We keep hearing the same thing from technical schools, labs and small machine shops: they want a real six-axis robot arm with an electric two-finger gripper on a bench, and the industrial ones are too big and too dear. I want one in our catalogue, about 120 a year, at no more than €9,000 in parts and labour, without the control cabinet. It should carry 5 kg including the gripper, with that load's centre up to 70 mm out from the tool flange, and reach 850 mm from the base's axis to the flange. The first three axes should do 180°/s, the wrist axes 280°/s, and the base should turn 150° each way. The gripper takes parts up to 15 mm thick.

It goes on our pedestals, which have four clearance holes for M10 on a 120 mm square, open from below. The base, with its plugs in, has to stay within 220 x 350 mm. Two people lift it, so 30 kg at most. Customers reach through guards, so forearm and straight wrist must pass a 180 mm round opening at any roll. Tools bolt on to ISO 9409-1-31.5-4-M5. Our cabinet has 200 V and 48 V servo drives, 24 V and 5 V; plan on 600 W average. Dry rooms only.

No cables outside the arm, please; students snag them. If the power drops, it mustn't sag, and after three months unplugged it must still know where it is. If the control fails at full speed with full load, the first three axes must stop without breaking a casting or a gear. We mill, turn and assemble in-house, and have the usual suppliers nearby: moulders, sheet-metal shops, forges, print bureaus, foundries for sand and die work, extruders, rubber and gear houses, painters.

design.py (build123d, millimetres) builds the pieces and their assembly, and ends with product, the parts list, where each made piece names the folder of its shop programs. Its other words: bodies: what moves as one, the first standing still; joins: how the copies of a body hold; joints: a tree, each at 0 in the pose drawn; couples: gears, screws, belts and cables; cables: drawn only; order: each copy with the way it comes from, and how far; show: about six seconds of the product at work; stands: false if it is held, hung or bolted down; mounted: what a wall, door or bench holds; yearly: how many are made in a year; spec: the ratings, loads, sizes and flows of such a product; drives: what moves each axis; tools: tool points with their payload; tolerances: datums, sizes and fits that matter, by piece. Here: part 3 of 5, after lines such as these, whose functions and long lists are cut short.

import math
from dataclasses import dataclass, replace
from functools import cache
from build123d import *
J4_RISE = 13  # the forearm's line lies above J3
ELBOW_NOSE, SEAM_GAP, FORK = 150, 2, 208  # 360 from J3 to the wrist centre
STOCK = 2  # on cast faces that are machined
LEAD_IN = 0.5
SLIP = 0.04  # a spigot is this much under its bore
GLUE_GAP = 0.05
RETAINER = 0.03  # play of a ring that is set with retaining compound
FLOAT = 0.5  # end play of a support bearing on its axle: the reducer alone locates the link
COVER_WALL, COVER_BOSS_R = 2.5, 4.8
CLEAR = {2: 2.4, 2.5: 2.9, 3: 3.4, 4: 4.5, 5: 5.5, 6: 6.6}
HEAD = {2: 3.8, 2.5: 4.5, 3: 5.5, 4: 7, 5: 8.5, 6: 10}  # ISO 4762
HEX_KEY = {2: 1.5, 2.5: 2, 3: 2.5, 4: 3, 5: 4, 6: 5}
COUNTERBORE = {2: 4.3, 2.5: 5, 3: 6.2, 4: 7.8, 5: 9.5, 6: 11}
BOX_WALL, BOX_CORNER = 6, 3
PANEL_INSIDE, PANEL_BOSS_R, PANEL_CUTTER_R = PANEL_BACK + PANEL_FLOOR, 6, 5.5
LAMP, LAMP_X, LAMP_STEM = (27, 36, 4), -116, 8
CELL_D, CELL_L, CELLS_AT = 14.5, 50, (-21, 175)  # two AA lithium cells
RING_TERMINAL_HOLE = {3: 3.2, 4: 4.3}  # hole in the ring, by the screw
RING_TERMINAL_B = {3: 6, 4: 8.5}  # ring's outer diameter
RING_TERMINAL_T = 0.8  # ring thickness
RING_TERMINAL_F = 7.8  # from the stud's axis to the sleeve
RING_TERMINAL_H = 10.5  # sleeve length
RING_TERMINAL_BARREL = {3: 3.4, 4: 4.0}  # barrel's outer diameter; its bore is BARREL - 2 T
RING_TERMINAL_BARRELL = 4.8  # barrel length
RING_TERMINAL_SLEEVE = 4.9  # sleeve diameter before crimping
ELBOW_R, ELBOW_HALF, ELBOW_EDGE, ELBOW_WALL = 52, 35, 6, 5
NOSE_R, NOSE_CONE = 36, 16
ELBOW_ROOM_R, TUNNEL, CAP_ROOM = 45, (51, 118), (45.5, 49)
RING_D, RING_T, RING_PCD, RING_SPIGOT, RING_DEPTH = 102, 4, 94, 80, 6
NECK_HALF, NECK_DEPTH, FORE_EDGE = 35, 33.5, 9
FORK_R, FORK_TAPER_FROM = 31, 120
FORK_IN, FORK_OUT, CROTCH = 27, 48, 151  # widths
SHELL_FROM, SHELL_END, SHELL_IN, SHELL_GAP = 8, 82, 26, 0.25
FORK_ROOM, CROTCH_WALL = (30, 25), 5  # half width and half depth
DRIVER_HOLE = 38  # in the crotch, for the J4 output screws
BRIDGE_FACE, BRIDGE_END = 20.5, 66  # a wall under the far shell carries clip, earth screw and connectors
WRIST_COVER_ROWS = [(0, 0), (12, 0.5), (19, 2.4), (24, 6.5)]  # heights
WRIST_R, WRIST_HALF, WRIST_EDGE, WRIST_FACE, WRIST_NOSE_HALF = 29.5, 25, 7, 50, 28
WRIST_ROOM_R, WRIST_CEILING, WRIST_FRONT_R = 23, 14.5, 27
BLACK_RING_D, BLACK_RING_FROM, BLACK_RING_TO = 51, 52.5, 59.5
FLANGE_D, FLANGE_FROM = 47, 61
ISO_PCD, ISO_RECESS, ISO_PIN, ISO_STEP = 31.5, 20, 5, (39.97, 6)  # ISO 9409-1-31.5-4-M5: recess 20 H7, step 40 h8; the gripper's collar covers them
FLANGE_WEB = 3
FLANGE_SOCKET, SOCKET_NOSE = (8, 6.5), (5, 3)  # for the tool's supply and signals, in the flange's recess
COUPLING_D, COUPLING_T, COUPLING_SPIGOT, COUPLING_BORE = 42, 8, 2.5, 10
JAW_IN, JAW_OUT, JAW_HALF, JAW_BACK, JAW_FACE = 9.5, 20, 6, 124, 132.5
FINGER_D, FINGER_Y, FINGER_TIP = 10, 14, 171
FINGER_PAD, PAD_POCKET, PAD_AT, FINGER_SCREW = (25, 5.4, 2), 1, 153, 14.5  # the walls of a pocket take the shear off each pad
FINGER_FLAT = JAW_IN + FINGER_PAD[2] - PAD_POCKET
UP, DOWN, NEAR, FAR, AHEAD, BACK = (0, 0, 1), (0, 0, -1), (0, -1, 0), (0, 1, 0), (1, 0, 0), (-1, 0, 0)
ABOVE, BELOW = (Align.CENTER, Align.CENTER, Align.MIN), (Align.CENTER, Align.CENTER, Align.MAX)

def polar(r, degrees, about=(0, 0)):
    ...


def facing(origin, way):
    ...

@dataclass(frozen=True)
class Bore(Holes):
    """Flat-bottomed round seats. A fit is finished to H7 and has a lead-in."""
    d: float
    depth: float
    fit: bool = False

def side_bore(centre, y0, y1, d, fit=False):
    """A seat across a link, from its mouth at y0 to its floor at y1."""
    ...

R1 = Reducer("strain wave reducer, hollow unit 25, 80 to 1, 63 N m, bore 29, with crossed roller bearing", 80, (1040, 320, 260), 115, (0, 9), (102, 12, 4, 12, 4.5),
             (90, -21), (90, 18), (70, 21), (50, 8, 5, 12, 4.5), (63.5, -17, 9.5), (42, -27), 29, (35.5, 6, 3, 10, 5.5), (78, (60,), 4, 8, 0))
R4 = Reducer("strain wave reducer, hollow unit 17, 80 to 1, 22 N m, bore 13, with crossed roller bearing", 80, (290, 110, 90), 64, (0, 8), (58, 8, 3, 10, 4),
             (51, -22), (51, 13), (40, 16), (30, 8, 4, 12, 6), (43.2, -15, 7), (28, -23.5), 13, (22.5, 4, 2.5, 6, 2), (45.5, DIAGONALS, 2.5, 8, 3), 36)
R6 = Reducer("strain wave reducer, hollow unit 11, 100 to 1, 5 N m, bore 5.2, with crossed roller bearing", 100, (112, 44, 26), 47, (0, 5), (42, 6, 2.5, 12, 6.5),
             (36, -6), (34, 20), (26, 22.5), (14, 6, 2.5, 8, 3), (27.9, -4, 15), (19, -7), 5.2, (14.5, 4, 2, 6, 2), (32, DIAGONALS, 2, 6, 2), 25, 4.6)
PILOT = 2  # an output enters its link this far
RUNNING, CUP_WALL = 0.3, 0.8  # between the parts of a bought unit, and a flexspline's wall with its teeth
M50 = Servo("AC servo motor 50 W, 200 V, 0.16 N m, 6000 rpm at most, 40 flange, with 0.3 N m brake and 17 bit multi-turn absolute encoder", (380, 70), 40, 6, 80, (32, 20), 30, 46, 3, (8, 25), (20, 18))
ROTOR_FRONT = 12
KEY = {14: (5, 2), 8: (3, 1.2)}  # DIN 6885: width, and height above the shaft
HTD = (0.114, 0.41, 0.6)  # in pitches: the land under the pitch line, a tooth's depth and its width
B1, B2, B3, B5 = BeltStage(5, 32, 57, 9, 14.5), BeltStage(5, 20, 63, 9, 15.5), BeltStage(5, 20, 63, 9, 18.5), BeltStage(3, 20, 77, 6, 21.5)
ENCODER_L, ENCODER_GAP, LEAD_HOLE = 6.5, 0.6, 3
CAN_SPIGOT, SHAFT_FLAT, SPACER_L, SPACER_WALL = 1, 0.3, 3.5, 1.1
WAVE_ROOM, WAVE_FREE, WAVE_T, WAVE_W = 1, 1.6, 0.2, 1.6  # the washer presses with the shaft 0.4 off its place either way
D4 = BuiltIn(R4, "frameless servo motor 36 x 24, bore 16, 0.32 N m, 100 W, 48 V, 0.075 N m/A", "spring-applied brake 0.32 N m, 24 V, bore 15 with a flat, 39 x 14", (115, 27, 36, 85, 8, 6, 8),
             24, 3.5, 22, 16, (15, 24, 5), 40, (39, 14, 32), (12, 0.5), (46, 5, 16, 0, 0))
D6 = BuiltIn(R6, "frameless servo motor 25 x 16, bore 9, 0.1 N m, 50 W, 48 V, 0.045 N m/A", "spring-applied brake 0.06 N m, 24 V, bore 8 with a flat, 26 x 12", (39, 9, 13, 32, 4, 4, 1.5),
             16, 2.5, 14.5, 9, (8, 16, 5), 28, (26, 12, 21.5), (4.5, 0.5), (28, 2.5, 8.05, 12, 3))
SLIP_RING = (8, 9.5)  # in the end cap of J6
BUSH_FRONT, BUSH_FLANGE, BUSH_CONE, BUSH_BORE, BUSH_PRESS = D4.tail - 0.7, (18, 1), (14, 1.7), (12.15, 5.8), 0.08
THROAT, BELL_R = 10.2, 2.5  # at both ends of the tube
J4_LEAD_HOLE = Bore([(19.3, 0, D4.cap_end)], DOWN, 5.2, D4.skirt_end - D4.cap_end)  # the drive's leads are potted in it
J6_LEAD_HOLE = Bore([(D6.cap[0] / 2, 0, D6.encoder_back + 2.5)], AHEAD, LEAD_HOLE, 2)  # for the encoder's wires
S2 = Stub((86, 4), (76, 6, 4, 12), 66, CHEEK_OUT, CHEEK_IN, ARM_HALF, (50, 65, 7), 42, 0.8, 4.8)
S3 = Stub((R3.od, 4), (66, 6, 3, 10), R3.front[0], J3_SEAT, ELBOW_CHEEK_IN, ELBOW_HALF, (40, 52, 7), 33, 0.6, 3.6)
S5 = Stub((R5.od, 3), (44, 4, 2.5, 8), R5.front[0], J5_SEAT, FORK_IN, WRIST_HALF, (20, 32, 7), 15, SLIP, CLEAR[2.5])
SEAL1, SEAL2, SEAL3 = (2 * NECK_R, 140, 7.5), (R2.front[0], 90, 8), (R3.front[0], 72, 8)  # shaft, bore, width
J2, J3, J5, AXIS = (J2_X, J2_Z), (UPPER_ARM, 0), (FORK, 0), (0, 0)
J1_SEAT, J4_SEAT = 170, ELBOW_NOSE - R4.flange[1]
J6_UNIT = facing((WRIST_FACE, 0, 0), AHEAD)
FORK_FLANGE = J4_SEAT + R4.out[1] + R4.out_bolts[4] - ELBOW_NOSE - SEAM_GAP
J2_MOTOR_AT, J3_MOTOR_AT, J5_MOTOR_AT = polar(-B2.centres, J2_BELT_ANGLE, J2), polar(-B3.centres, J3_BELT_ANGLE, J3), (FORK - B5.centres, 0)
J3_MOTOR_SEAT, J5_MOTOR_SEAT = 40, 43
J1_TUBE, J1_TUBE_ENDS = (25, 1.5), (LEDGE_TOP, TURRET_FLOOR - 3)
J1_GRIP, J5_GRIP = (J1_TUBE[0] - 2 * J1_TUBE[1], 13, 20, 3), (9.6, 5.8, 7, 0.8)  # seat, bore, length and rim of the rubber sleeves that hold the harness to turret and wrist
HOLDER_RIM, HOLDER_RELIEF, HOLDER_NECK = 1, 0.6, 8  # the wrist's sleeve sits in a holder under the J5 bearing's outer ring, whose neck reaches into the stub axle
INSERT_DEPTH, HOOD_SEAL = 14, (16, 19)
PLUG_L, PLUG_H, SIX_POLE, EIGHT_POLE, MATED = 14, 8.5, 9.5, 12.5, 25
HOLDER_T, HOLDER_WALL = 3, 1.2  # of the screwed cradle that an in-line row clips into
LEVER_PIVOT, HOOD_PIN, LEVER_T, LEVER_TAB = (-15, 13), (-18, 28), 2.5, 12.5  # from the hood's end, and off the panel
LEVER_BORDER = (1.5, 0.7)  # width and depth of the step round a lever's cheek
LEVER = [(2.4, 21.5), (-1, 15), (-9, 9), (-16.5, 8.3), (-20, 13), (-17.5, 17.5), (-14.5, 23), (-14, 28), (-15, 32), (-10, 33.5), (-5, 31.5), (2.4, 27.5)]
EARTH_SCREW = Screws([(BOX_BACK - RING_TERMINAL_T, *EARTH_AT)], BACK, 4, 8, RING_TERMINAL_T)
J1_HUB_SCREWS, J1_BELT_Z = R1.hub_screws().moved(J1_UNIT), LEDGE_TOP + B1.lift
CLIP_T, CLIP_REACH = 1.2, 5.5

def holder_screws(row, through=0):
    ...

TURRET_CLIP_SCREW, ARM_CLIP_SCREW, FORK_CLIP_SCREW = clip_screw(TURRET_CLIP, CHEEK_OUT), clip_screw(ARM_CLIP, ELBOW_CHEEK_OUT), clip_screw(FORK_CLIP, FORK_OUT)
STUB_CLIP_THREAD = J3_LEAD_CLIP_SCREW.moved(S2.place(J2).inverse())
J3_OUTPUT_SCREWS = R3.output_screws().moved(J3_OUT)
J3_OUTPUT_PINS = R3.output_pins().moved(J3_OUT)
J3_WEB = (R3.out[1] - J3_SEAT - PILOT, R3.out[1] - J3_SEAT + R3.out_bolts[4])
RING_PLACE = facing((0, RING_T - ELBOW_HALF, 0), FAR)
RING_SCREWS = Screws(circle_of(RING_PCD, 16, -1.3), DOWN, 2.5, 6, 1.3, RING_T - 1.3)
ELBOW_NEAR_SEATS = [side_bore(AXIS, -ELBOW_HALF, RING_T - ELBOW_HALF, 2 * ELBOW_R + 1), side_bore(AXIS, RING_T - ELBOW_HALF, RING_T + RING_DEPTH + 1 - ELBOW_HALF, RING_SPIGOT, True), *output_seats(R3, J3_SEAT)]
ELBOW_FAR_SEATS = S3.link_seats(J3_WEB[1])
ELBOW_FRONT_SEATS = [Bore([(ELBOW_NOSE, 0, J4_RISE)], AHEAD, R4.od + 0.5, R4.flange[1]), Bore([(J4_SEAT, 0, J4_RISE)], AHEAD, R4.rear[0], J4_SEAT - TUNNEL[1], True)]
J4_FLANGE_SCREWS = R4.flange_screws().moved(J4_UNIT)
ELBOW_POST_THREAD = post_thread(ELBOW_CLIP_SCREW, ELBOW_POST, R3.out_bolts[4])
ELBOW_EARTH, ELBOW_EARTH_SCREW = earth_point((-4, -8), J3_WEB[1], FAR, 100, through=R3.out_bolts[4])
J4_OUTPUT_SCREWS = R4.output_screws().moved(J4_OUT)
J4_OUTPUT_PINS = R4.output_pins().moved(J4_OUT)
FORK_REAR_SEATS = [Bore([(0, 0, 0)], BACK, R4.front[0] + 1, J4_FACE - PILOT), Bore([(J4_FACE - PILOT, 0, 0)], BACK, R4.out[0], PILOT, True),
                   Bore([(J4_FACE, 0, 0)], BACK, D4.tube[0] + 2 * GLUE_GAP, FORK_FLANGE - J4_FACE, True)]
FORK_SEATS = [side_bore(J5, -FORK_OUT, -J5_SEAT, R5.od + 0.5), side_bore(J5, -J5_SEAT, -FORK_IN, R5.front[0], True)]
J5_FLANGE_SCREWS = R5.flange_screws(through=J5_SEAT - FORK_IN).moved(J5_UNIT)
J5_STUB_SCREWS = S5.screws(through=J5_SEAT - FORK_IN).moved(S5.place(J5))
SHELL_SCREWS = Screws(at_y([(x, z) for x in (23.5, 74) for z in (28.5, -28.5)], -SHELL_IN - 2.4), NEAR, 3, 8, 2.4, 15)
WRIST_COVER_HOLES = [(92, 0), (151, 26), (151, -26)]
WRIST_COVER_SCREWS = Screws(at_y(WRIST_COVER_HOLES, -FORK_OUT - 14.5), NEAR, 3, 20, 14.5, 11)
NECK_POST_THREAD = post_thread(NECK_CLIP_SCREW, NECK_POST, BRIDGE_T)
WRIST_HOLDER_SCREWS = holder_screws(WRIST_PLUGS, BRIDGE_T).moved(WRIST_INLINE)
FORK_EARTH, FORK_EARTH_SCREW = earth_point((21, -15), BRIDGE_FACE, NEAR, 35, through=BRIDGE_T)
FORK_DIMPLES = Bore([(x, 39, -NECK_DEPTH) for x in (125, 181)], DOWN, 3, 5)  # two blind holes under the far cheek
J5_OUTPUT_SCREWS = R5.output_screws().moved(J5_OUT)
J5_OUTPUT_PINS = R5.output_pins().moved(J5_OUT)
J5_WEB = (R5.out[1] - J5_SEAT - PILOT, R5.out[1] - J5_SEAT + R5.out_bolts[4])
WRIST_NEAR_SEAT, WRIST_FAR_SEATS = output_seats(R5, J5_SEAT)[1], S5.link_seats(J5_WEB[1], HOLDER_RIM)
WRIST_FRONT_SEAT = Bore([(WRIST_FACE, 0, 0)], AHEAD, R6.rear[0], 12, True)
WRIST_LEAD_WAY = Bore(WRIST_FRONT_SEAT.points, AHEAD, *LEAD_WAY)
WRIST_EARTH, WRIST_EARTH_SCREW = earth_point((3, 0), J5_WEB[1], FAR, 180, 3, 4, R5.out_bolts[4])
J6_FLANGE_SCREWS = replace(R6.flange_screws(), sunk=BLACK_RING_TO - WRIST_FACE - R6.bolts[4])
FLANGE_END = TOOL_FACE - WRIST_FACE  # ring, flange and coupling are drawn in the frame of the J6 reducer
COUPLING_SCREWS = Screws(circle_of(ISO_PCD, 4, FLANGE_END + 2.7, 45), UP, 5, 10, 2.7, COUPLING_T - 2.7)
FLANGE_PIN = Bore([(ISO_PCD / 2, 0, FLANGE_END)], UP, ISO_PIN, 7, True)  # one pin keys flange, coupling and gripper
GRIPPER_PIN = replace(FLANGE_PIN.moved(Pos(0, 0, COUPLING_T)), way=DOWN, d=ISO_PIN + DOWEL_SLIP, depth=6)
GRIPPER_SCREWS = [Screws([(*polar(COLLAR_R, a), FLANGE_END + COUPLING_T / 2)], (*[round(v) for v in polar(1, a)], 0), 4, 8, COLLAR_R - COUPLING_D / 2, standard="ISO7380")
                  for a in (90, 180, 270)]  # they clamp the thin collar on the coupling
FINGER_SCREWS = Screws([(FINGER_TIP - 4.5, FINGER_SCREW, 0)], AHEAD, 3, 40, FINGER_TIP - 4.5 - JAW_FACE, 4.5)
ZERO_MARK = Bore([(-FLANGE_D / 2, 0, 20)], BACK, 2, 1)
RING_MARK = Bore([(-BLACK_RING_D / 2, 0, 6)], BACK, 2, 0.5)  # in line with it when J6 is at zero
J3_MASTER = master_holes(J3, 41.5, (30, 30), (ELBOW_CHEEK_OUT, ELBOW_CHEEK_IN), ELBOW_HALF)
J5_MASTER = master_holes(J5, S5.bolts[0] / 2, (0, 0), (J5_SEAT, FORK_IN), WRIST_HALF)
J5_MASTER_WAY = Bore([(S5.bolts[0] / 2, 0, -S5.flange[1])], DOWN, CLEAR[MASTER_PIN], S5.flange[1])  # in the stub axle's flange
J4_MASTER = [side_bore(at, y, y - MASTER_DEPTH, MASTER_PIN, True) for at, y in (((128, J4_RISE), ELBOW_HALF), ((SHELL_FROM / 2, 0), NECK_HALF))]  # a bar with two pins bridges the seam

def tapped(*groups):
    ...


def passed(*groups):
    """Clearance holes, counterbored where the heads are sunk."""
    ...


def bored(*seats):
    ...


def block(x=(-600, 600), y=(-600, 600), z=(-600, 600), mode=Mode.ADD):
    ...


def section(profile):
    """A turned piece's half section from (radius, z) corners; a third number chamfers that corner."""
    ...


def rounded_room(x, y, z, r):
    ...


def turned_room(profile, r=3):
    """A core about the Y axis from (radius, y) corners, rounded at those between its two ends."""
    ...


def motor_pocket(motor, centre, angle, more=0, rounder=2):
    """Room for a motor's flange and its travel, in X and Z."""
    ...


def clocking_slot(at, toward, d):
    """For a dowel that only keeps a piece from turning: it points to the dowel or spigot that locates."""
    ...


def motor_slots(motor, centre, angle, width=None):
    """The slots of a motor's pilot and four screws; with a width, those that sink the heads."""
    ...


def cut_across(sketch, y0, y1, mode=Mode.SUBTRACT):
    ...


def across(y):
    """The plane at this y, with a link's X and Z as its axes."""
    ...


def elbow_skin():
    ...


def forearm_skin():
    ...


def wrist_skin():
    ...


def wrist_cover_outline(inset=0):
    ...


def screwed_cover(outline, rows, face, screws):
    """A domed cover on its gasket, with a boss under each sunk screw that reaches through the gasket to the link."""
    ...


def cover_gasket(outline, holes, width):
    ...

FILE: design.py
# ================================================================ elbow housing
@cache
def elbow_room():
    half, deep = ELBOW_HALF - ELBOW_WALL, NOSE_R - ELBOW_WALL - 0.5
    with BuildPart() as room:
        add(turned_room([(RING_SPIGOT / 2 - STOCK, -ELBOW_HALF - 1), (RING_SPIGOT / 2 - STOCK, J3_WEB[0] - STOCK - 3), (RING_SPIGOT / 2 - STOCK - 3, J3_WEB[0] - STOCK)], 2.5))
        add(turned_room([(ELBOW_ROOM_R - 3, J3_WEB[1] + STOCK), (ELBOW_ROOM_R, J3_WEB[1] + STOCK + 3),
                         (ELBOW_ROOM_R, ELBOW_HALF - 10), (S3.bearing[1] / 2 - 4, ELBOW_HALF - 10), (S3.bearing[1] / 2 - 4, ELBOW_HALF + 1)], 2.5))
        add(rounded_room(TUNNEL, (-half, half), (J4_RISE - deep, J4_RISE + deep), 4))
        add(rounded_room((28, TUNNEL[0] + 10), (-10, ELBOW_HALF - 12), (J4_RISE - CAP_ROOM[1] / 2 - 2, J4_RISE + 16), 3))
        with Locations(facing((CAP_ROOM[0], 0, J4_RISE), AHEAD)):
            Cylinder(CAP_ROOM[1] / 2, TUNNEL[0] + 1 - CAP_ROOM[0], align=ABOVE)
        with Locations(facing((TUNNEL[1] - 1, 0, J4_RISE), AHEAD)):
            Cylinder(R4.rear[0] / 2 - STOCK, ELBOW_NOSE + STOCK + 1 - TUNNEL[1], align=ABOVE)
    return room.part

def make_elbow_housing():
    with BuildPart() as housing:
        add(elbow_skin())
        block((-99, ELBOW_NOSE), mode=Mode.INTERSECT)
        add(elbow_room(), mode=Mode.SUBTRACT)
        bored(*ELBOW_NEAR_SEATS, *ELBOW_FAR_SEATS, *ELBOW_FRONT_SEATS, J3_OUTPUT_PINS, J3_MASTER[1], J4_MASTER[0])
        passed(J3_OUTPUT_SCREWS)
        tapped(RING_SCREWS.moved(RING_PLACE), J4_FLANGE_SCREWS, ELBOW_POST_THREAD, ELBOW_EARTH_SCREW)
    return housing.part


RING_OUTSIDE = [(RING_D / 2, -RING_T, 0.4), (RING_D / 2, 0), (RING_SPIGOT / 2 - SLIP / 2, 0), (RING_SPIGOT / 2 - SLIP / 2, RING_DEPTH, LEAD_IN)]
RING_INSIDE = [(SEAL3[1] / 2, -RING_T, LEAD_IN), (SEAL3[1] / 2, SEAL3[2] - RING_T), (SEAL3[1] / 2 - 3, SEAL3[2] - RING_T), (SEAL3[1] / 2 - 3, RING_DEPTH)]


def make_elbow_ring():
    """Carries the J3 lip seal."""
    with BuildPart() as ring:
        revolve(section(RING_OUTSIDE + RING_INSIDE[::-1]))
        passed(RING_SCREWS)
    return ring.part


# ================================================================ forearm
@cache
def fork_room():
    (half, deep), start, wall = FORK_ROOM, FORK_FLANGE + STOCK, CROTCH - CROTCH_WALL
    with BuildPart() as room:
        add(rounded_room((start, wall), (-half, half), (-deep, deep), 4))
        cut_across(shell_window(), -FORK_OUT, FORK_OUT, Mode.ADD)
        block((0, BRIDGE_END), (BRIDGE_FACE - STOCK, SHELL_IN + STOCK), mode=Mode.SUBTRACT)
        cut_across(fork_window(), STOCK - J5_MOTOR_SEAT, FORK_OUT + STOCK, Mode.ADD)
        with Locations(facing((wall - 1, 0, 0), AHEAD)):
            Cylinder(DRIVER_HOLE / 2, CROTCH_WALL + 2, align=ABOVE)
    return room.part


def shell_window():
    with BuildSketch() as window:
        with Locations((FORK_FLANGE + STOCK + 1, 0)):
            RectangleRounded(SHELL_END - FORK_FLANGE - STOCK - 5, 2 * FORK_ROOM[1] - 1, 4, align=(Align.MIN, Align.CENTER))
    return window.sketch


def j5_motor_seat():
    return motor_pocket(M50, (J5_MOTOR_AT[0] - 0.5, 0), 0)


def fork_window():
    """Takes the J5 motor, and lets the wrist's cables out beside it."""
    with BuildSketch() as window:
        with Locations((J5_MOTOR_AT[0] - 1.5, 0)):
            RectangleRounded(M50.square + 9, M50.square + 5, 7)
    return window.sketch


def fork_gap():
    """Between the cheeks, in X and Y."""
    with BuildSketch() as gap:
        with Locations((CROTCH, 0)):
            RectangleRounded(FORK + FORK_R + 25 - CROTCH, 2 * FORK_IN, 3, align=(Align.MIN, Align.CENTER))
    return gap.sketch


def make_forearm_fork():
    with BuildPart() as fork:
        add(forearm_skin())
        block((0, 600), (-FORK_OUT, FORK_OUT), mode=Mode.INTERSECT)
        extrude(fork_gap(), amount=60, both=True, mode=Mode.SUBTRACT)
        add(fork_room(), mode=Mode.SUBTRACT)
        for way in (1, -1):
            block((SHELL_FROM, SHELL_END), (way * SHELL_IN, way * 99), mode=Mode.SUBTRACT)
        cut_across(neck_pocket(BRIDGE_END + 8), -SHELL_IN, BRIDGE_FACE)
        cut_across(j5_motor_seat(), -J5_MOTOR_SEAT, STOCK - J5_MOTOR_SEAT)
        cut_across(motor_slots(M50, J5_MOTOR_AT, 0), -99, -J5_MOTOR_SEAT)
        bored(*FORK_REAR_SEATS, *FORK_SEATS, *[seat.mirrored() for seat in FORK_SEATS], J4_OUTPUT_PINS, J4_MASTER[1], J5_MASTER[0], FORK_DIMPLES)
        passed(J4_OUTPUT_SCREWS)
        tapped(J5_FLANGE_SCREWS, J5_STUB_SCREWS, SHELL_SCREWS, SHELL_SCREWS.mirrored(), WRIST_COVER_SCREWS, WRIST_COVER_SCREWS.mirrored())
        tapped(FORK_CLIP_SCREW, NECK_POST_THREAD, WRIST_HOLDER_SCREWS, FORK_EARTH_SCREW)
    return fork.part


def neck_pocket(end):
    """Milled through the near window: its back wall bears the heads of the J4 output screws, and its floor is the bridge's face."""
    with BuildSketch() as face:
        with Locations((FORK_FLANGE, 0)):
            RectangleRounded(end - FORK_FLANGE, 2 * FORK_ROOM[1] - 1, 6.2, align=(Align.MIN, Align.CENTER))
    return face.sketch


def make_forearm_shell():
    with BuildPart() as shell:
        add(forearm_skin())
        block((SHELL_FROM + SHELL_GAP, SHELL_END - SHELL_GAP), (-99, -SHELL_IN), mode=Mode.INTERSECT)
        add(rounded_room((SHELL_FROM + 3, SHELL_END - 3), (COVER_WALL - NECK_HALF, 0), (1.5 - FORK_ROOM[1], FORK_ROOM[1] - 1.5), 3), mode=Mode.SUBTRACT)
        passed(SHELL_SCREWS)
        with BuildSketch(across(SHELL_SCREWS.points[0][1])):  # each counterbore opens to the edge
            for x, _, z in SHELL_SCREWS.points:
                SlotCenterPoint((x, z * 1.2), (x, z), COUNTERBORE[SHELL_SCREWS.m])
        extrude(amount=SHELL_SCREWS.sunk, mode=Mode.SUBTRACT)
    return shell.part


def make_wrist_cover():
    return screwed_cover(wrist_cover_outline, WRIST_COVER_ROWS, FORK_OUT, WRIST_COVER_SCREWS)


def make_wrist_gasket():
    return cover_gasket(wrist_cover_outline, WRIST_COVER_HOLES, 2.8)


# ================================================================ wrist and tool
@cache
def wrist_room():
    floor, mouth = J5_WEB[1] + STOCK, S5.bearing[1] / 2 - 4
    with BuildPart() as room:
        add(turned_room([(WRIST_ROOM_R - 3, floor), (WRIST_ROOM_R, floor + 3), (WRIST_ROOM_R, WRIST_CEILING), (mouth, WRIST_CEILING), (mouth, WRIST_HALF + 1)], 2.5))
        with Locations(facing((5, 0, 0), AHEAD)):
            Cylinder(R6.rear[0] / 2 - STOCK, WRIST_FACE + STOCK - 5, align=ABOVE)
    return room.part


def make_wrist_body():
    with BuildPart() as wrist:
        add(wrist_skin())
        block((-99, WRIST_FACE), mode=Mode.INTERSECT)
        add(wrist_room(), mode=Mode.SUBTRACT)
        bored(WRIST_NEAR_SEAT, *WRIST_FAR_SEATS, WRIST_FRONT_SEAT, WRIST_LEAD_WAY, J5_OUTPUT_PINS, J5_MASTER[1])
        passed(J5_OUTPUT_SCREWS)
        tapped(J6_FLANGE_SCREWS.moved(J6_UNIT), WRIST_EARTH_SCREW)
    return wrist.part


def grip_holder_profile():
    """The bearing's outer ring lies on z = 0."""
    bore, rim, back = J5_GRIP[0] / 2, S5.bearing[1] / 2, -HOLDER_RIM - HOLDER_RELIEF
    return [(rim - 2, back), (rim - 2, -HOLDER_RIM), (rim, -HOLDER_RIM), (rim, 0), (bore + 1, 0), (bore + 1, HOLDER_NECK, 0.3)], [(bore, back, 0.5), (bore, HOLDER_NECK, 0.3)]


def grip_holder_relief():
    """Keeps it clear of the inner ring and the axle."""
    with BuildSketch() as relief:
        Circle(S5.bearing[1] / 2 - 2.5)
        Circle(J5_GRIP[0] / 2 + 1.2, mode=Mode.SUBTRACT)
    return relief.sketch


def make_j5_grip_holder():
    with BuildPart() as holder:
        revolve(ring_section(grip_holder_profile()))
        extrude(grip_holder_relief(), amount=-HOLDER_RELIEF, mode=Mode.SUBTRACT)
    return holder.part


def black_ring_profile():
    back, front, skirt, bore = BLACK_RING_FROM - WRIST_FACE, BLACK_RING_TO - WRIST_FACE, R6.od / 2 + 0.1, R6.front[0] / 2 + 0.25
    return [(BLACK_RING_D / 2, back, 0.5), (BLACK_RING_D / 2, front, 0.8)], [(skirt, back, 0.3), (skirt, R6.flange[1]), (bore, R6.flange[1]), (bore, front)]


def tool_flange_profile():
    back, face, hole, (step, height) = FLANGE_FROM - WRIST_FACE, R6.out[1], FLANGE_SOCKET[0] / 2 + 0.25, ISO_STEP
    inside = [(R6.front[0] / 2 + 0.75, back), (R6.front[0] / 2 + 0.75, face - PILOT), (R6.out[0] / 2, face - PILOT, 0.3), (R6.out[0] / 2, face), (hole, face),
              (hole, face + FLANGE_WEB), (ISO_RECESS / 2, face + FLANGE_WEB), (ISO_RECESS / 2, FLANGE_END, LEAD_IN)]
    return [(FLANGE_D / 2, back, 0.8), (FLANGE_D / 2, FLANGE_END - height, 0.5), (step / 2, FLANGE_END - height), (step / 2, FLANGE_END, LEAD_IN)], inside


def coupling_profile():
    spigot, r, top = (ISO_RECESS - SLIP) / 2, (COUPLING_D - SLIP) / 2, FLANGE_END + COUPLING_T
    outside = [(spigot, FLANGE_END - COUPLING_SPIGOT, LEAD_IN), (spigot, FLANGE_END), (r, FLANGE_END, 0.3), (r, top, LEAD_IN)]
    return outside, [(COUPLING_BORE / 2, FLANGE_END - COUPLING_SPIGOT), (COUPLING_BORE / 2, top)]


def ring_section(profile):
    """From the outside and the inside of a turned piece, both listed with z rising."""
    return section(profile[0] + profile[1][::-1])


def make_black_ring():
    with BuildPart() as ring:
        revolve(ring_section(black_ring_profile()))
        passed(J6_FLANGE_SCREWS)
        bored(RING_MARK)
    return ring.part


def make_tool_flange():
    with BuildPart() as flange:
        revolve(ring_section(tool_flange_profile()))
        passed(R6.output_screws())
        tapped(COUPLING_SCREWS)
        bored(FLANGE_PIN, ZERO_MARK, R6.output_pins())
    return flange.part


def coupling_slot():
    return clocking_slot(FLANGE_PIN.points[0][:2], AXIS, GRIPPER_PIN.d)


def make_gripper_coupling():
    with BuildPart() as coupling:
        revolve(ring_section(coupling_profile()))
        passed(COUPLING_SCREWS)
        extrude(Plane.XY.offset(FLANGE_END) * coupling_slot(), amount=COUPLING_T, mode=Mode.SUBTRACT)
        tapped(*GRIPPER_SCREWS)
    return coupling.part


def finger_section(play=0):
    """Round, with a flat for the pad that also keys it in its jaw; in Y and Z."""
    with BuildSketch() as shape:
        with Locations((FINGER_Y, 0)):
            Circle(FINGER_D / 2 + play)
        with Locations((FINGER_FLAT - play, 0)):
            Rectangle(FINGER_D, FINGER_D, align=(Align.MAX, Align.CENTER), mode=Mode.SUBTRACT)
    return shape.sketch


def pad_outline(play=0):
    with BuildSketch() as outline:
        with Locations((PAD_AT, 0)):
            SlotOverall(FINGER_PAD[0] + play, FINGER_PAD[1] + play)
    return outline.sketch


def make_finger_pad():
    with BuildPart() as rubber:
        extrude(pad_outline(), amount=FINGER_PAD[2])
    return rubber.part


def make_finger():
    with BuildPart() as finger:
        with Locations(facing((JAW_FACE, FINGER_Y, 0), AHEAD)):
            Cylinder(FINGER_D / 2, FINGER_TIP - JAW_FACE, align=ABOVE)
        chamfer(finger.edges().filter_by(GeomType.CIRCLE), 0.3)
        block(y=(0, FINGER_FLAT), mode=Mode.SUBTRACT)
        cut_across(pad_outline(0.1), FINGER_FLAT, FINGER_FLAT + PAD_POCKET)
        passed(FINGER_SCREWS)
    return finger.part


# ================================================================ axles, cans, shafts and tubes
def stub_profile(stub):
    (od, t), (d, outer, width) = stub.flange, stub.bearing
    cheek, link, spigot, shoulder = stub.seat - stub.cheek, stub.seat - stub.link, (stub.spigot - stub.play) / 2, d / 2 + 0.15 * (outer - d)
    journal = (d - RETAINER) / 2
    outside = [(od / 2, -t, 0.4), (od / 2, 0), (spigot, 0), (spigot, cheek, LEAD_IN), (shoulder, cheek), (shoulder, link - FLOAT), (journal, link - FLOAT), (journal, link + width, LEAD_IN)]
    return outside, [(stub.bore / 2, -t, 2.5), (stub.bore / 2, link + width, 0.8)]


def stub_holes(stub):
    return Bore(stub.screws().points, DOWN, stub.hole, stub.flange[1])


def stub_axle(stub, *more, threaded=()):
    with BuildPart() as axle:
        revolve(ring_section(stub_profile(stub)))
        bored(stub_holes(stub), *more)
        tapped(*threaded)
    return axle.part


def make_j2_stub_axle():
    return stub_axle(S2, threaded=[STUB_CLIP_THREAD])


def make_j3_stub_axle():
    return stub_axle(S3)


def make_j5_stub_axle():
    return stub_axle(S5, J5_MASTER_WAY)


def can_profile(drive):
    gear, outer = drive.gear, drive.bearing[1]
    mouth, t, rim = gear.rear[1], gear.back_bolts[4], drive.stack_front - drive.stack
    stator, seat, floor, lip = (gear.spigot + GLUE_GAP) / 2, (outer + RETAINER) / 2, drive.bearing_back - WAVE_ROOM, outer / 2 - 1.5
    spigot, end = (outer - SLIP) / 2, drive.can_end - CAN_SPIGOT
    outside = [(spigot, end, 0.3), (spigot, drive.can_end), (drive.can_od / 2, drive.can_end, 0.4), (drive.can_od / 2, mouth - t), (gear.rear[0] / 2 - 0.1, mouth - t), (gear.rear[0] / 2 - 0.1, mouth, 0.3)]
    inside = [(lip, end), (lip, floor), (seat, floor), (seat, drive.bearing_front, 0.3), (stator - 0.8, drive.bearing_front), (stator - 0.8, rim), (stator, rim), (stator, mouth, 0.3)]
    return outside, inside


def lead_hole(drive):
    return Bore([(drive.can_od / 2, 0, drive.bearing_front + LEAD_HOLE / 2 + 0.5)], AHEAD, LEAD_HOLE, (drive.can_od - drive.gear.spigot) / 2 + 1.2)


def motor_can(drive):
    with BuildPart() as can:
        revolve(ring_section(can_profile(drive)))
        with Locations(drive.gear.back_screws().places()):
            Cylinder(drive.gear.back_bolts[2] / 2 + 0.1, drive.gear.back_bolts[4], align=BELOW, mode=Mode.SUBTRACT)
        tapped(drive.brake_screws())
        bored(lead_hole(drive))
    return can.part


def shaft_profile(drive):
    gear, d = drive.gear, drive.bearing[0]
    face, t, seat, journal = gear.hub[1], gear.hub_bolts[4], (drive.rotor_bore - RETAINER) / 2, (d - RETAINER) / 2
    collar = drive.rotor_bore / 2 + 0.6
    outside = [(journal, drive.tail, 0.3), (journal, drive.bearing_front), (seat, drive.bearing_front), (seat, drive.stack_front + 1), (collar, drive.stack_front + 1), (collar, face - t),
               (gear.hub[0] / 2, face - t), (gear.hub[0] / 2, face), (seat, face), (seat, face + 1.5, 0.3)]
    return outside, [(gear.bore / 2, drive.tail), (gear.bore / 2, face + 1.5)]


def rotor_shaft(drive):
    with BuildPart() as shaft:
        revolve(ring_section(shaft_profile(drive)))
        block((drive.flat, 99), z=(drive.tail, drive.flat_end), mode=Mode.SUBTRACT)
        passed(drive.gear.hub_screws())
    return shaft.part


def make_j4_motor_can():
    return motor_can(D4)


def make_j6_motor_can():
    return motor_can(D6)


def make_j4_rotor_shaft():
    return rotor_shaft(D4)


def make_j6_rotor_shaft():
    return rotor_shaft(D6)


def spacer_profile(drive):
    r = drive.bearing[0] / 2
    return [(r + SPACER_WALL, 0), (r + SPACER_WALL, SPACER_L)], [(r + SLIP / 2, 0, 0.3), (r + SLIP / 2, SPACER_L, 0.3)]


def rotor_spacer(drive):
    with BuildPart() as spacer:
        revolve(ring_section(spacer_profile(drive)))
    return spacer.part


def make_j4_rotor_spacer():
    return rotor_spacer(D4)


def make_j6_rotor_spacer():
    return rotor_spacer(D6)


def cap_profile(drive):
    (d, _, seat, boss, length), floor, hollow = drive.cap, drive.tail - 0.5, (drive.brake[2] - HEAD[drive.brake_screws().m] - 1) / 2
    skirt, (flange, t) = (drive.brake[0] + SLIP) / 2, BUSH_FLANGE
    outside = [(boss / 2, drive.cap_end - length, 0.3), (boss / 2, drive.cap_end)] * bool(boss) + [(d / 2, drive.cap_end, 0.3), (d / 2, drive.skirt_end, 0.3)]
    mouth = [(seat / 2, BUSH_FRONT - t, 0.3), (flange / 2 + 0.2, BUSH_FRONT - t), (flange / 2 + 0.2, floor)] if drive is D4 else [(seat / 2, floor, 0.3)]
    return outside, [(seat / 2, drive.cap_end - length), *mouth, (hollow, floor), (hollow, drive.encoder_back), (skirt, drive.encoder_back), (skirt, drive.skirt_end, 0.3)]


def end_cap(drive, *more):
    """Covers the encoder, and carries the far end of the cable tube."""
    with BuildPart() as cap:
        revolve(ring_section(cap_profile(drive)))
        passed(drive.brake_screws())
        bored(*more)
    return cap.part


def make_j4_end_cap():
    return end_cap(D4, J4_LEAD_HOLE)


def make_j6_end_cap():
    return end_cap(D6, J6_LEAD_HOLE)


BUSH_STEP = BUSH_FRONT - BUSH_BORE[1]
BUSH_END = BUSH_STEP - BELL_R - 0.5


def tube_bush_profile():
    (flange, t), (cone, depth), r, bore = BUSH_FLANGE, BUSH_CONE, (D4.cap[2] + BUSH_PRESS) / 2, BUSH_BORE[0] / 2
    outside = [(r, BUSH_END, 0.3), (r, BUSH_FRONT - t), (flange / 2, BUSH_FRONT - t), (flange / 2, BUSH_FRONT)]
    return outside, [(THROAT / 2, BUSH_END), (THROAT / 2, BUSH_STEP, 0.3), (bore, BUSH_STEP), (bore, BUSH_FRONT - depth), (cone / 2, BUSH_FRONT)]


def make_j4_tube_bush():
    with BuildPart() as bush:
        revolve(ring_section(tube_bush_profile()))
        fillet(bush.faces().sort_by(Axis.Z)[0].inner_wires()[0].edges(), BELL_R)
    return bush.part


SLIP_RING_FACE, TUBE_LEAD_IN = D6.tail - 0.7, 0.3
TUBES = {"J1": (J1_TUBE, *J1_TUBE_ENDS), "J4": (D4.tube, BUSH_STEP + 1, R4.out[1] + R4.out_bolts[4]), "J6": (D6.tube, SLIP_RING_FACE + RUNNING, R6.out[1] + 2.5)}


def cable_tube(joint, lead_in=0):
    """Lines a spinning bore, and turns with the output. J4's far end runs in a bush, J6's on the slip ring's rotor; J1's is short for its width."""
    (d, wall), start, end = TUBES[joint]
    with BuildPart() as tube:
        with BuildSketch(Plane.XY.offset(start)):
            Circle(d / 2)
            Circle(d / 2 - wall, mode=Mode.SUBTRACT)
        extrude(amount=end - start)
        if lead_in:
            chamfer(tube.faces().sort_by(Axis.Z)[0].outer_wire().edges(), lead_in)
    return tube.part


def make_j1_cable_tube():
    return cable_tube("J1")


def make_j4_cable_tube():
    return cable_tube("J4", TUBE_LEAD_IN)


def make_j6_cable_tube():
    return cable_tube("J6")


# ================================================================ bought: fasteners
def hex_socket(across_flats, z, depth):
    with BuildSketch(Plane.XY.offset(z)) as socket:
        RegularPolygon(across_flats / 2, 6, major_radius=False)
    extrude(socket.sketch, amount=-depth, mode=Mode.SUBTRACT)


@cache
def screw(standard, m, length):
    shank = [(0, -length), (m / 2, -length, 0.12 * m), (m / 2, 0)]
    if standard == "ISO4762":
        top, key, head = m, HEX_KEY[m], [(HEAD[m] / 2, 0), (HEAD[m] / 2, m, 0.1 * m)]
    else:
        top, key, head = 0.55 * m, m / 2 + 0.5, [(0.95 * m, 0), (0.95 * m, 0.08 * m), (0.8 * m, 0.3 * m), (0.45 * m, 0.55 * m)]
    with BuildPart() as body:
        revolve(section([*shank, *head, (0, top)]))
        hex_socket(key, top, 0.55 * top)
    return body.part


def screws_in(frame, group):
    return [frame * place * screw(group.standard, group.m, group.length) for place in group.places()]


@cache
def set_screw(length):
    with BuildPart() as body:
        revolve(section([(0, -length), (1.5, -length, 0.4), (1.5, 0), (0, 0)]))
        hex_socket(1.5, 0, 1.5)
    return body.part


@cache
def dowel(d, length):
    with BuildPart() as pin:
        revolve(section([(0, 0), (d / 2, 0, d / 10), (d / 2, length, d / 10), (0, length)]))
    return pin.part


@cache
def spring_pin(d, length):
    with BuildPart() as pin:
        revolve(section([(0.3 * d, -length), (d / 2, -length, d / 10), (d / 2, 0, d / 10), (0.3 * d, 0)]))
        block((-0.06 * d, 0.06 * d), (-d, 0), mode=Mode.SUBTRACT)
    return pin.part


def output_pins_in(frame, gear):
    return [frame * place * spring_pin(*gear.out_bolts[2:4]) for place in gear.output_pins().places()]


@cache
def sleeve(od, bore, z0, z1):
    with BuildPart() as body:
        revolve(section([(bore / 2, z0), (od / 2, z0), (od / 2, z1), (bore / 2, z1)]))
    return body.part


@cache
def standoff(m, length, stud, across_flats):
    with BuildPart() as post:
        with BuildSketch():
            RegularPolygon(across_flats / 2, 6, major_radius=False)
        extrude(amount=length)
        Cylinder(m / 2, stud, align=BELOW)
        with Locations((0, 0, length)):
            Cylinder(m / 2, min(8, length - 1), align=BELOW, mode=Mode.SUBTRACT)
    return post.part


@cache
def ring_terminal(m):
    with BuildPart() as terminal:
        with BuildSketch():
            Circle(RING_TERMINAL_B[m] / 2)
            with Locations((RING_TERMINAL_F / 2 - 0.1, 0)):
                Rectangle(RING_TERMINAL_F - 0.2, 0.85 * RING_TERMINAL_BARREL[m])  # the neck, which runs into the barrel
            Circle(RING_TERMINAL_HOLE[m] / 2, mode=Mode.SUBTRACT)
        extrude(amount=RING_TERMINAL_T)
        with BuildSketch(Plane.YZ.offset(RING_TERMINAL_F - 0.8)):
            with Locations((0, RING_TERMINAL_BARREL[m] / 2)):
                Circle(RING_TERMINAL_BARREL[m] / 2)
                Circle(RING_TERMINAL_BARREL[m] / 2 - RING_TERMINAL_T, mode=Mode.SUBTRACT)
        extrude(amount=RING_TERMINAL_BARRELL)
    return terminal.part


def make_ring_terminal_sleeve():
    with BuildPart() as sleeve:
        with BuildSketch(Plane.YZ.offset(RING_TERMINAL_F)):
            with Locations((0, RING_TERMINAL_BARREL[EARTH_SCREW.m] / 2)):
                Circle(RING_TERMINAL_SLEEVE / 2)
                Circle(RING_TERMINAL_BARREL[EARTH_SCREW.m] / 2 + 0.03, mode=Mode.SUBTRACT)
        extrude(amount=RING_TERMINAL_H)
        fillet(sleeve.edges().filter_by(GeomType.CIRCLE).group_by(Axis.X)[-1].sort_by(SortBy.RADIUS)[-1], 0.2)
    return sleeve.part


@cache
def pad(size):  # self-adhesive
    with BuildPart() as strip:
        Box(*size, align=ABOVE)
    return strip.part


def flanged_bush(od, bore, length, flange):
    """The flange's underside lies on z = 0. With no bore it is a plug."""
    with BuildPart() as bush:
        revolve(section([(bore / 2, -length), (od / 2, -length, 0.3), (od / 2, 0), (flange / 2, 0), (flange / 2, 1.2, 0.4), (bore / 2, 1.2)]))
    return bush.part


def bell_bush(od, length):
    """The flange's underside lies on z = 0."""
    r, rim = THROAT / 2, THROAT / 2 + BELL_R + 0.5
    with BuildPart() as bush:
        revolve(section([(r, -length), (od / 2, -length), (od / 2, 0), (rim, 0), (rim, BELL_R), (r, BELL_R)]))
        fillet(bush.faces().sort_by(Axis.Z)[-1].inner_wires()[0].edges(), BELL_R)
    return bush.part


def wave_washer(drive):
    """Three waves, drawn 0.1 higher than their room, which starts at z = 0."""
    r, rise = drive.bearing[1] / 2 - 0.2 - WAVE_W / 2, WAVE_ROOM + 0.1 - WAVE_T
    with BuildPart() as wave:
        for angle in range(0, 121, 10):
            height = WAVE_T / 2 + rise * (1 - math.cos(math.radians(3 * angle))) / 2
            with BuildSketch(Plane((*polar(r, angle), height), x_dir=(*polar(1, angle), 0), z_dir=(*polar(1, angle - 90), 0))):
                Rectangle(WAVE_W, WAVE_T)
        loft()
    with BuildPart() as washer:
        with PolarLocations(0, 3):
            add(wave.part)
    return washer.part


def cable_grip(seat, d, length, rim):  # drawn without its slit
    """The flange's underside lies on z = 0."""
    r, bore, flare = seat / 2 + 0.2, d / 2, length / 2
    with BuildPart() as grip:
        with BuildSketch(Plane.XZ):
            with BuildLine():
                Polyline((bore, -flare), (bore, -length), (r - 0.5, -length), (r, 0.5 - length), (r, 0), (r + rim, 0), (r + rim, 1), (r + 0.5, 1))
                TangentArc((bore, -flare), (r + 0.5, 1), tangent=(0, 1))
            make_face()
        revolve(axis=Axis.Z)
    return grip.part


def plug_row(plugs, length, z):
    """Plugs side by side along y, from x = 0, with a groove between neighbours."""
    widths, height = plugs
    half = sum(widths) / 2
    with BuildPart() as row:
        block((0, length), (-half, half), (z - height / 2, z + height / 2))
        for k in range(1, len(widths)):
            y = sum(widths[:k]) - half
            block(y=(y - 0.3, y + 0.3), z=(z - height / 2 + 1, z + height), mode=Mode.SUBTRACT)
    return row.part


@cache
def panel_plug(plugs):
    return plug_row(plugs, PLUG_L, 0)


@cache
def inline_connector(plugs):  # plugs and sockets as one
    widths, height = plugs
    with BuildPart() as mated:
        add(plug_row(plugs, MATED, HOLDER_T + height / 2))
        with Locations([(MATED - PLUG_L, sum(widths[:k]) + (width - sum(widths)) / 2, HOLDER_T + height) for k, width in enumerate(widths)]):
            Box(9, 3.5, 1.5, align=ABOVE)  # the latches
    return mated.part


@cache
def connector_holder(plugs):  # without its barbs
    half = sum(plugs[0]) / 2
    with BuildPart() as holder:
        block((4, MATED - 4), (-half - HOLDER_WALL, half + HOLDER_WALL), (0, HOLDER_T + 6))
        block(y=(-half, half), z=(HOLDER_T, 99), mode=Mode.SUBTRACT)
        passed(holder_screws(plugs))
    return holder.part


def slip_ring():
    """In the frame of the J6 reducer, as are its rotor and the flange's socket."""
    d, length = SLIP_RING
    with BuildPart() as case:
        with Locations((0, 0, SLIP_RING_FACE)):
            Cylinder(d / 2, length, align=BELOW)
            Cylinder(D6.tube[0] / 2 + 0.05, length - 1.5, align=BELOW, mode=Mode.SUBTRACT)
    return case.part


def slip_ring_rotor():
    r, stub, end = D6.tube[0] / 2, D6.tube[0] / 2 - D6.tube[1] - 0.02, TUBES["J6"][1]
    with BuildPart() as rotor:
        revolve(section([(0, end - SLIP_RING[1] + 1.5), (r, end - SLIP_RING[1] + 1.5), (r, end), (stub, end), (stub, end + 4, 0.3), (0, end + 4)]))
    return rotor.part


def flange_socket():  # without its key and contacts
    (d, length), (nose, depth), face, tube = FLANGE_SOCKET, SOCKET_NOSE, R6.out[1], D6.tube[0] / 2 + GLUE_GAP
    with BuildPart() as socket:
        revolve(section([(0, TUBES["J6"][2]), (tube, TUBES["J6"][2]), (tube, face), (d / 2, face), (d / 2, face + length, 0.3),
                         (nose / 2 + 0.1, face + length, 0.3), (nose / 2 + 0.1, face + length - depth), (0, face + length - depth)]))
    return socket.part


def cable_clip(bore, m=3):
    centre, reach = bore / 2 + CLIP_T, bore / 2 + CLIP_REACH
    with BuildPart() as clip:
        with BuildSketch(Plane.XZ):
            Rectangle(reach + 4, 2 * CLIP_T, align=(Align.MIN, Align.MIN))
            with Locations((0, centre)):
                Circle(centre)
                Circle(bore / 2, mode=Mode.SUBTRACT)
        extrude(amount=4, both=True)
        with Locations((reach, 0)):
            Hole(CLEAR[m] / 2)
    return clip.part


# ================================================================ bought: bearings, seals and drives
def bearing_rings(size):
    d, od, width = size
    split = d + 0.32 * (od - d)
    return sleeve(od, split + 0.1, 0, width), sleeve(split, d, 0, width)


def grooved_rings(size):  # the row of balls is one bead on the outer ring, which runs in the inner ring's raceway
    (outer, inner), middle = bearing_rings(size), size[2] / 2
    split = size[0] + 0.32 * (size[1] - size[0])
    return outer + sleeve(split + 1, split - 0.9, middle - 0.75, middle + 0.75), inner - sleeve(split + 1, split - 1, middle - 0.8, middle + 0.8)

def lip_seal(size):
    """The air side lies on z = 0."""
    r, outer, w = size[0] / 2, size[1] / 2, size[2]
    with BuildPart() as seal:
        revolve(section([(r + 1.5, 0), (outer, 0, 0.5), (outer, w, 0.5), (outer - 2, w), (outer - 2, 2), (r + 2.8, 2), (r + 2.8, w - 0.4), (r + 1.6, w - 0.4), (r, 0.72 * w), (r + 1.4, 2)]))
    return seal.part


def shaft_key(d, z0, z1):
    width, height = KEY[d]
    block((0, d / 2 + height), (-width / 2, width / 2), (z0, z1))


def output_profile(gear, play=0):
    """The outside of flexspline and output, whose rollers are one ridge; with play, their room in the housing."""
    (cup, mouth, bottom), r = gear.cup, gear.out[0] / 2 + play
    shoulder, track = bottom + math.copysign(play, cup - gear.out[0]), (bottom + gear.front[1]) / 2
    return [(cup / 2 + play, mouth - play), (cup / 2 + play, shoulder), (r, shoulder),
            (r, track - 1.5 - play), (r + 1, track - 1.5 - play), (r + 1, track + 1.5 + play), (r, track + 1.5 + play), (r, gear.out[1])]


def reducer_housing(gear):
    hub = gear.hub[0] / 2 + RUNNING
    with BuildPart() as housing:
        add(sleeve(gear.od, 2 * hub, *gear.flange))
        revolve(section([(hub, gear.rear[1]), (gear.rear[0] / 2, gear.rear[1], 0.3), (gear.rear[0] / 2, gear.flange[1]), (gear.front[0] / 2, gear.flange[1]), (gear.front[0] / 2, gear.front[1], 0.5), (hub, gear.front[1])]
                        if gear.bore else [(hub, gear.rear[1]), (gear.front[0] / 2, gear.rear[1]), (gear.front[0] / 2, gear.front[1], 0.5), (hub, gear.front[1])]))
        if gear.spigot:
            add(sleeve(gear.spigot, 2 * hub, gear.hub[1], gear.rear[1]))
        revolve(section([(0, gear.cup[1] - RUNNING), *output_profile(gear, RUNNING), (0, gear.out[1])]), mode=Mode.SUBTRACT)
        passed(gear.flange_screws())
        if gear.back_bolts:
            tapped(gear.back_screws())
    return housing.part


def reducer_output(gear):
    (cup, mouth, bottom), bore = gear.cup, (gear.tube_seat or gear.bore) / 2
    with BuildPart() as output:
        revolve(section([(bore, bottom - CUP_WALL), (cup / 2 - CUP_WALL, bottom - CUP_WALL), (cup / 2 - CUP_WALL, mouth), *output_profile(gear), (bore, gear.out[1])]))
        chamfer(output.faces().sort_by(Axis.Z)[-1].edges(), 0.3)
        tapped(gear.output_screws())
        bored(gear.output_pins())
    return output.part


def reducer_input(gear, drive=None):
    (cup, mouth, _), hub = gear.cup, gear.hub[0] / 2
    r, top = cup / 2 - CUP_WALL - RUNNING, mouth + round(cup / 6)
    with BuildPart() as wave:
        revolve(section([(gear.bore / 2, gear.hub[1]), (hub, gear.hub[1], 0.3), (hub, mouth), (r, mouth), (r, top), (gear.bore / 2, top)]))
        if gear.bore:
            tapped(gear.hub_screws())
        else:
            shaft_key(gear.hub[0], gear.hub[1] + 1, gear.rear[1] - 1.5)
        if drive:
            with Locations((0, 0, gear.hub[1])):
                Cylinder(drive.rotor_bore / 2, 2, align=ABOVE, mode=Mode.SUBTRACT)
    return wave.part


def servo_socket(motor):
    """The plug or the lead's outlet on the encoder's cap: from and to along x, and along z."""
    back = motor.cap[1] - motor.length
    return (motor.cap[0] / 2 - 2, motor.cap[0] / 2 + 0.25 * (motor.square - motor.cap[0]) + 1.5), (back - 12, back - 1)


@cache
def servo_case(motor):
    (x, z), body = servo_socket(motor), motor.length - motor.cap[1]
    with BuildPart() as case:
        with BuildSketch():
            RectangleRounded(motor.square, motor.square, motor.corner)
        extrude(amount=-(motor.frame[0] if motor.frame else body))
        if motor.frame:
            with BuildSketch():
                RectangleRounded(motor.square, motor.square, motor.frame[1])
            extrude(amount=-body)
        Cylinder(motor.cap[0] / 2, motor.length, align=BELOW)
        Cylinder(motor.pilot / 2, 2.5, align=ABOVE)
        block(x, (-6, 6), z)
        revolve(section([(0, 3), (motor.shaft[0] / 2 + RUNNING, 3), (motor.shaft[0] / 2 + RUNNING, RUNNING - ROTOR_FRONT), (motor.rotor[0] / 2 + RUNNING, RUNNING - ROTOR_FRONT),
                         (motor.rotor[0] / 2 + RUNNING, -ROTOR_FRONT - motor.rotor[1] - RUNNING), (0, -ROTOR_FRONT - motor.rotor[1] - RUNNING)]), mode=Mode.SUBTRACT)
        tapped(motor.screws(8, 0))
    return case.part


@cache
def servo_rotor(motor):
    (d, end), (rotor, stack) = motor.shaft, motor.rotor
    with BuildPart() as shaft:
        revolve(section([(0, end), (d / 2, end, 0.4), (d / 2, -ROTOR_FRONT), (rotor / 2, -ROTOR_FRONT), (rotor / 2, -ROTOR_FRONT - stack), (0, -ROTOR_FRONT - stack)]))
        shaft_key(d, 6, end - 1)
    return shaft.part


def tooth(stage, play):
    """An HTD tooth that points to -x from the pitch line at the origin."""
    land, depth, width = (k * stage.pitch for k in HTD)
    with BuildSketch() as shape:
        with Locations((-land - depth + width / 2, 0)):
            Circle(width / 2 + play)
            Rectangle(depth - width / 2 + land, width + 2 * play, align=(Align.MIN, Align.CENTER))
    return shape.sketch


def toothed_wheel(stage, flanged):
    """The reducer's pulley guides the belt; the motor's has no flanges, so that the belt slides on and off."""
    tip, face = stage.r - HTD[0] * stage.pitch, stage.width / 2 + 0.5
    with BuildSketch() as teeth:
        Circle(tip)
        with PolarLocations(stage.r, stage.teeth):
            add(tooth(stage, 0.08), mode=Mode.SUBTRACT)
    extrude(teeth.sketch, amount=face + (0 if flanged else stage.pitch / 5), both=True)
    for way in (1, -1) if flanged else ():
        with Locations((0, 0, way * (face + stage.pitch / 10))):
            Cylinder(stage.r + 0.4 * stage.pitch, stage.pitch / 5)


@cache
def keyed_pulley(stage, bore, flanged):
    width, height = KEY[bore]
    with BuildPart() as pulley:
        toothed_wheel(stage, flanged)
        Hole(bore / 2)
        block((0, bore / 2 + height + 0.3), (-width / 2, width / 2), mode=Mode.SUBTRACT)
        with Locations(facing((0, 0, 0), FAR)):
            Cylinder(1.5, stage.r, align=ABOVE, mode=Mode.SUBTRACT)
    return pulley.part


def hollow_pulley():
    half = B1.width / 2 + 1.5
    with BuildPart() as pulley:
        toothed_wheel(B1, True)
        Hole(R1.bore / 2)
        bored(Bore([(0, 0, half)], UP, R1.hub[0] + SLIP, J1_BELT_Z + half - J1_SEAT - R1.hub[1]), Bore([(0, 0, -half)], DOWN, R1.hub[0] + 1, J1_HUB_SCREWS.points[0][2] - J1_BELT_Z + half))
        passed(J1_HUB_SCREWS.moved(Pos(0, 0, -J1_BELT_Z)))
    return pulley.part


@cache
def belt(stage):
    """The motor's pulley is at the origin, the reducer's on +x."""
    c, half = stage.centres, stage.centres + math.pi * stage.r
    places = []
    for k in range(stage.belt_teeth):
        s = (k + 0.5) * stage.pitch
        run, turn = s % half, 180 * (s // half)
        lap = Pos(min(run, c) - c / 2, 0) * Rot(0, 0, 90 - math.degrees(max(run - c, 0) / stage.r)) * Pos(stage.r, 0)
        places.append(Pos(c / 2, 0) * Rot(0, 0, turn) * lap)
    with BuildPart() as band:
        with BuildSketch():
            with Locations((c / 2, 0)):
                SlotCenterToCenter(c, 2 * (stage.r + 0.23 * stage.pitch))
                SlotCenterToCenter(c, 2 * (stage.r - HTD[0] * stage.pitch), mode=Mode.SUBTRACT)
            with Locations(places):
                add(tooth(stage, 0))
        extrude(amount=stage.width / 2, both=True)
    return band.part


def stator_stack(drive):
    return sleeve(drive.gear.spigot, drive.gap_d + 2 * RUNNING, drive.stack_front - drive.stack, drive.stack_front)


def stator_windings(drive):
    with BuildPart() as heads:
        for z in (drive.stack_front, drive.stack_front - drive.stack - drive.overhang):
            add(sleeve(drive.gear.spigot - 2.5, drive.gap_d + 1.5, z, z + drive.overhang))
    return heads.part


def magnet_rotor(drive):
    return sleeve(drive.gap_d, drive.rotor_bore, drive.stack_front - drive.stack - 1, drive.stack_front + 1)


def brake_plate(drive):  # the disc slides on the hub's splines; they are drawn as one
    bore, r, z, (front, back) = drive.bearing[0] / 2, drive.brake[2] / 2 - 2.5, drive.can_end, drive.spacer_backs
    with BuildPart() as disc:
        add(sleeve(2 * bore + 3, 2 * bore, back + SPACER_L, front))
        add(sleeve(2 * r, 2 * bore, z - 4.5, z - 2.5))
        bore_flat(drive, back + SPACER_L, front)
    return disc.part


def bore_flat(drive, z0, z1):
    block((drive.flat + RETAINER, drive.bearing[0] / 2 + 0.2), (-2.5, 2.5), (z0, z1))


def brake_body(drive):
    z = drive.can_end
    with BuildPart() as body:
        add(sleeve(drive.brake[0], drive.bearing[0] + 3 + 2 * RUNNING, z - drive.brake[1], z))
        bored(Bore([(0, 0, z - 2.5 + RUNNING)], UP, drive.brake[2] - 5 + 2 * RUNNING, 2 + 2 * RUNNING), Bore([(0, 0, z)], UP, drive.bearing[1], CAN_SPIGOT + 0.2))
        passed(drive.brake_screws())
    return body.part


def encoder_ring(drive):
    ends = drive.tail + 0.5, drive.encoder_back - ENCODER_GAP
    with BuildPart() as ring:
        add(sleeve(drive.brake[2] - HEAD[drive.brake_screws().m] - 2, drive.bearing[0], *ends))
        bore_flat(drive, *ends)
    return ring.part


def encoder_reader(drive):
    with BuildPart() as reader:
        add(sleeve(drive.brake[0], drive.bearing[0] + 4, drive.encoder_back, drive.can_end - drive.brake[1]))
        passed(drive.brake_screws())
    return reader.part


# ================================================================ bought: connectors, lamp, cells and gripper
def side_pins(plug, place, d):
    length = plug.width + 2 * LEVER_T + 1.4
    with Locations([facing((way * (plug.length / 2 + place[0]), 0, place[1]), FAR) for way in (1, -1)]):
        Cylinder(d / 2, length)
        with Locations((0, 0, length / 2), (0, 0, -length / 2)):
            Cylinder(d / 4, 2 * LEVER_T, mode=Mode.SUBTRACT)  # hollow rivets


def connector_housing(plug):
    with BuildPart() as housing:
        with BuildSketch():
            RectangleRounded(plug.length + 18, plug.width, 2)
        extrude(amount=plug.screws().grip)
        with BuildSketch():
            RectangleRounded(plug.length, plug.width, 4)
        extrude(amount=HOOD_SEAL[0])
        with BuildSketch():
            RectangleRounded(plug.window[0] - 1, plug.window[1] - 1, PANEL_CUTTER_R)
        extrude(amount=-INSERT_DEPTH)
        side_pins(plug, LEVER_PIVOT, 6)
        passed(plug.screws())
    return housing.part


def connector_seal(plug):
    with BuildPart() as seal:
        with BuildSketch(Plane.XY.offset(HOOD_SEAL[0])):
            RectangleRounded(plug.length, plug.width, 4)
        extrude(amount=HOOD_SEAL[1] - HOOD_SEAL[0])
    return seal.part


def connector_hood(plug):  # solid, without its contacts
    end, knee = plug.length / 2, HOOD_SEAL[1] + 17
    with BuildPart() as hood:
        with BuildSketch(Plane.XZ):
            side = [(end, HOOD_SEAL[1]), (end, knee), (end - plug.slope, plug.height)]
            Polygon(*side, *[(-x, z) for x, z in reversed(side)], align=None)
        extrude(amount=plug.width / 2, both=True)
        fillet(hood.edges().filter_by(lambda e: abs(e.tangent_at().Z) > 0.5), 4)
        fillet(hood.faces().sort_by(Axis.Z)[-1].edges(), 1.5)
        for z in range(knee + 3, plug.height - 4, 4):  # grip grooves
            for way in (1, -1):
                block((plug.slope + 5 - end, end - plug.slope - 5), (way * (plug.width / 2 - 0.4), way * plug.width), (z, z + 1), Mode.SUBTRACT)
        side_pins(plug, HOOD_PIN, 6.5)
        if plug.gland:
            with Locations(facing((8 - end, 0, plug.height - 12), BACK) * Rot(12, 0, 0)):
                Cylinder(10, 16, align=ABOVE)
    return hood.part


@cache
def connector_lever(plug):
    end, half, (border, step) = plug.length / 2, plug.width / 2 + 0.2, LEVER_BORDER
    middle = (LEVER[0][1] + LEVER[6][1]) / 2
    with BuildPart() as lever:
        for drawn_in, thickness in ((0, LEVER_T - step), (border / (LEVER[9][1] - middle), LEVER_T)):
            points = [(end + u + drawn_in * (LEVER[0][0] - u) / 2, z + drawn_in * (middle - z)) for u, z in LEVER]
            with BuildSketch(Plane.XZ):
                with BuildLine():
                    for stretch in (points[:6], points[5:9], points[8:]):
                        Spline(stretch)
                    Line(points[-1], points[0])
                make_face()
            extrude(amount=half + thickness, both=True)
        for (u, z), d in ((LEVER_PIVOT, 6.1), (HOOD_PIN, 6.6)):
            bored(side_bore((end + u, z), -plug.width, plug.width, d))
        block((-99, end + 0.2), (-half, half), mode=Mode.SUBTRACT)
        add(rounded_room((end + 0.5, end + LEVER_TAB), (-8, 8), (LEVER[0][1] + 1, LEVER[-1][1]), 1))
    return lever.part


def status_lamp():
    with BuildPart() as lamp:
        Box(*LAMP, align=ABOVE)
        fillet(lamp.edges().filter_by(Axis.Z), 3)
        fillet(lamp.faces().sort_by(Axis.Z)[-1].edges(), 0.8)
        Cylinder(LAMP_STEM / 2, BOX_WALL + 3, align=BELOW)
    return lamp.part


def cell():
    with BuildPart() as can:
        revolve(section([(0, -CELL_L / 2), (CELL_D / 2, -CELL_L / 2, 0.4), (CELL_D / 2, CELL_L / 2, 0.4), (0, CELL_L / 2)]))
    return can.part
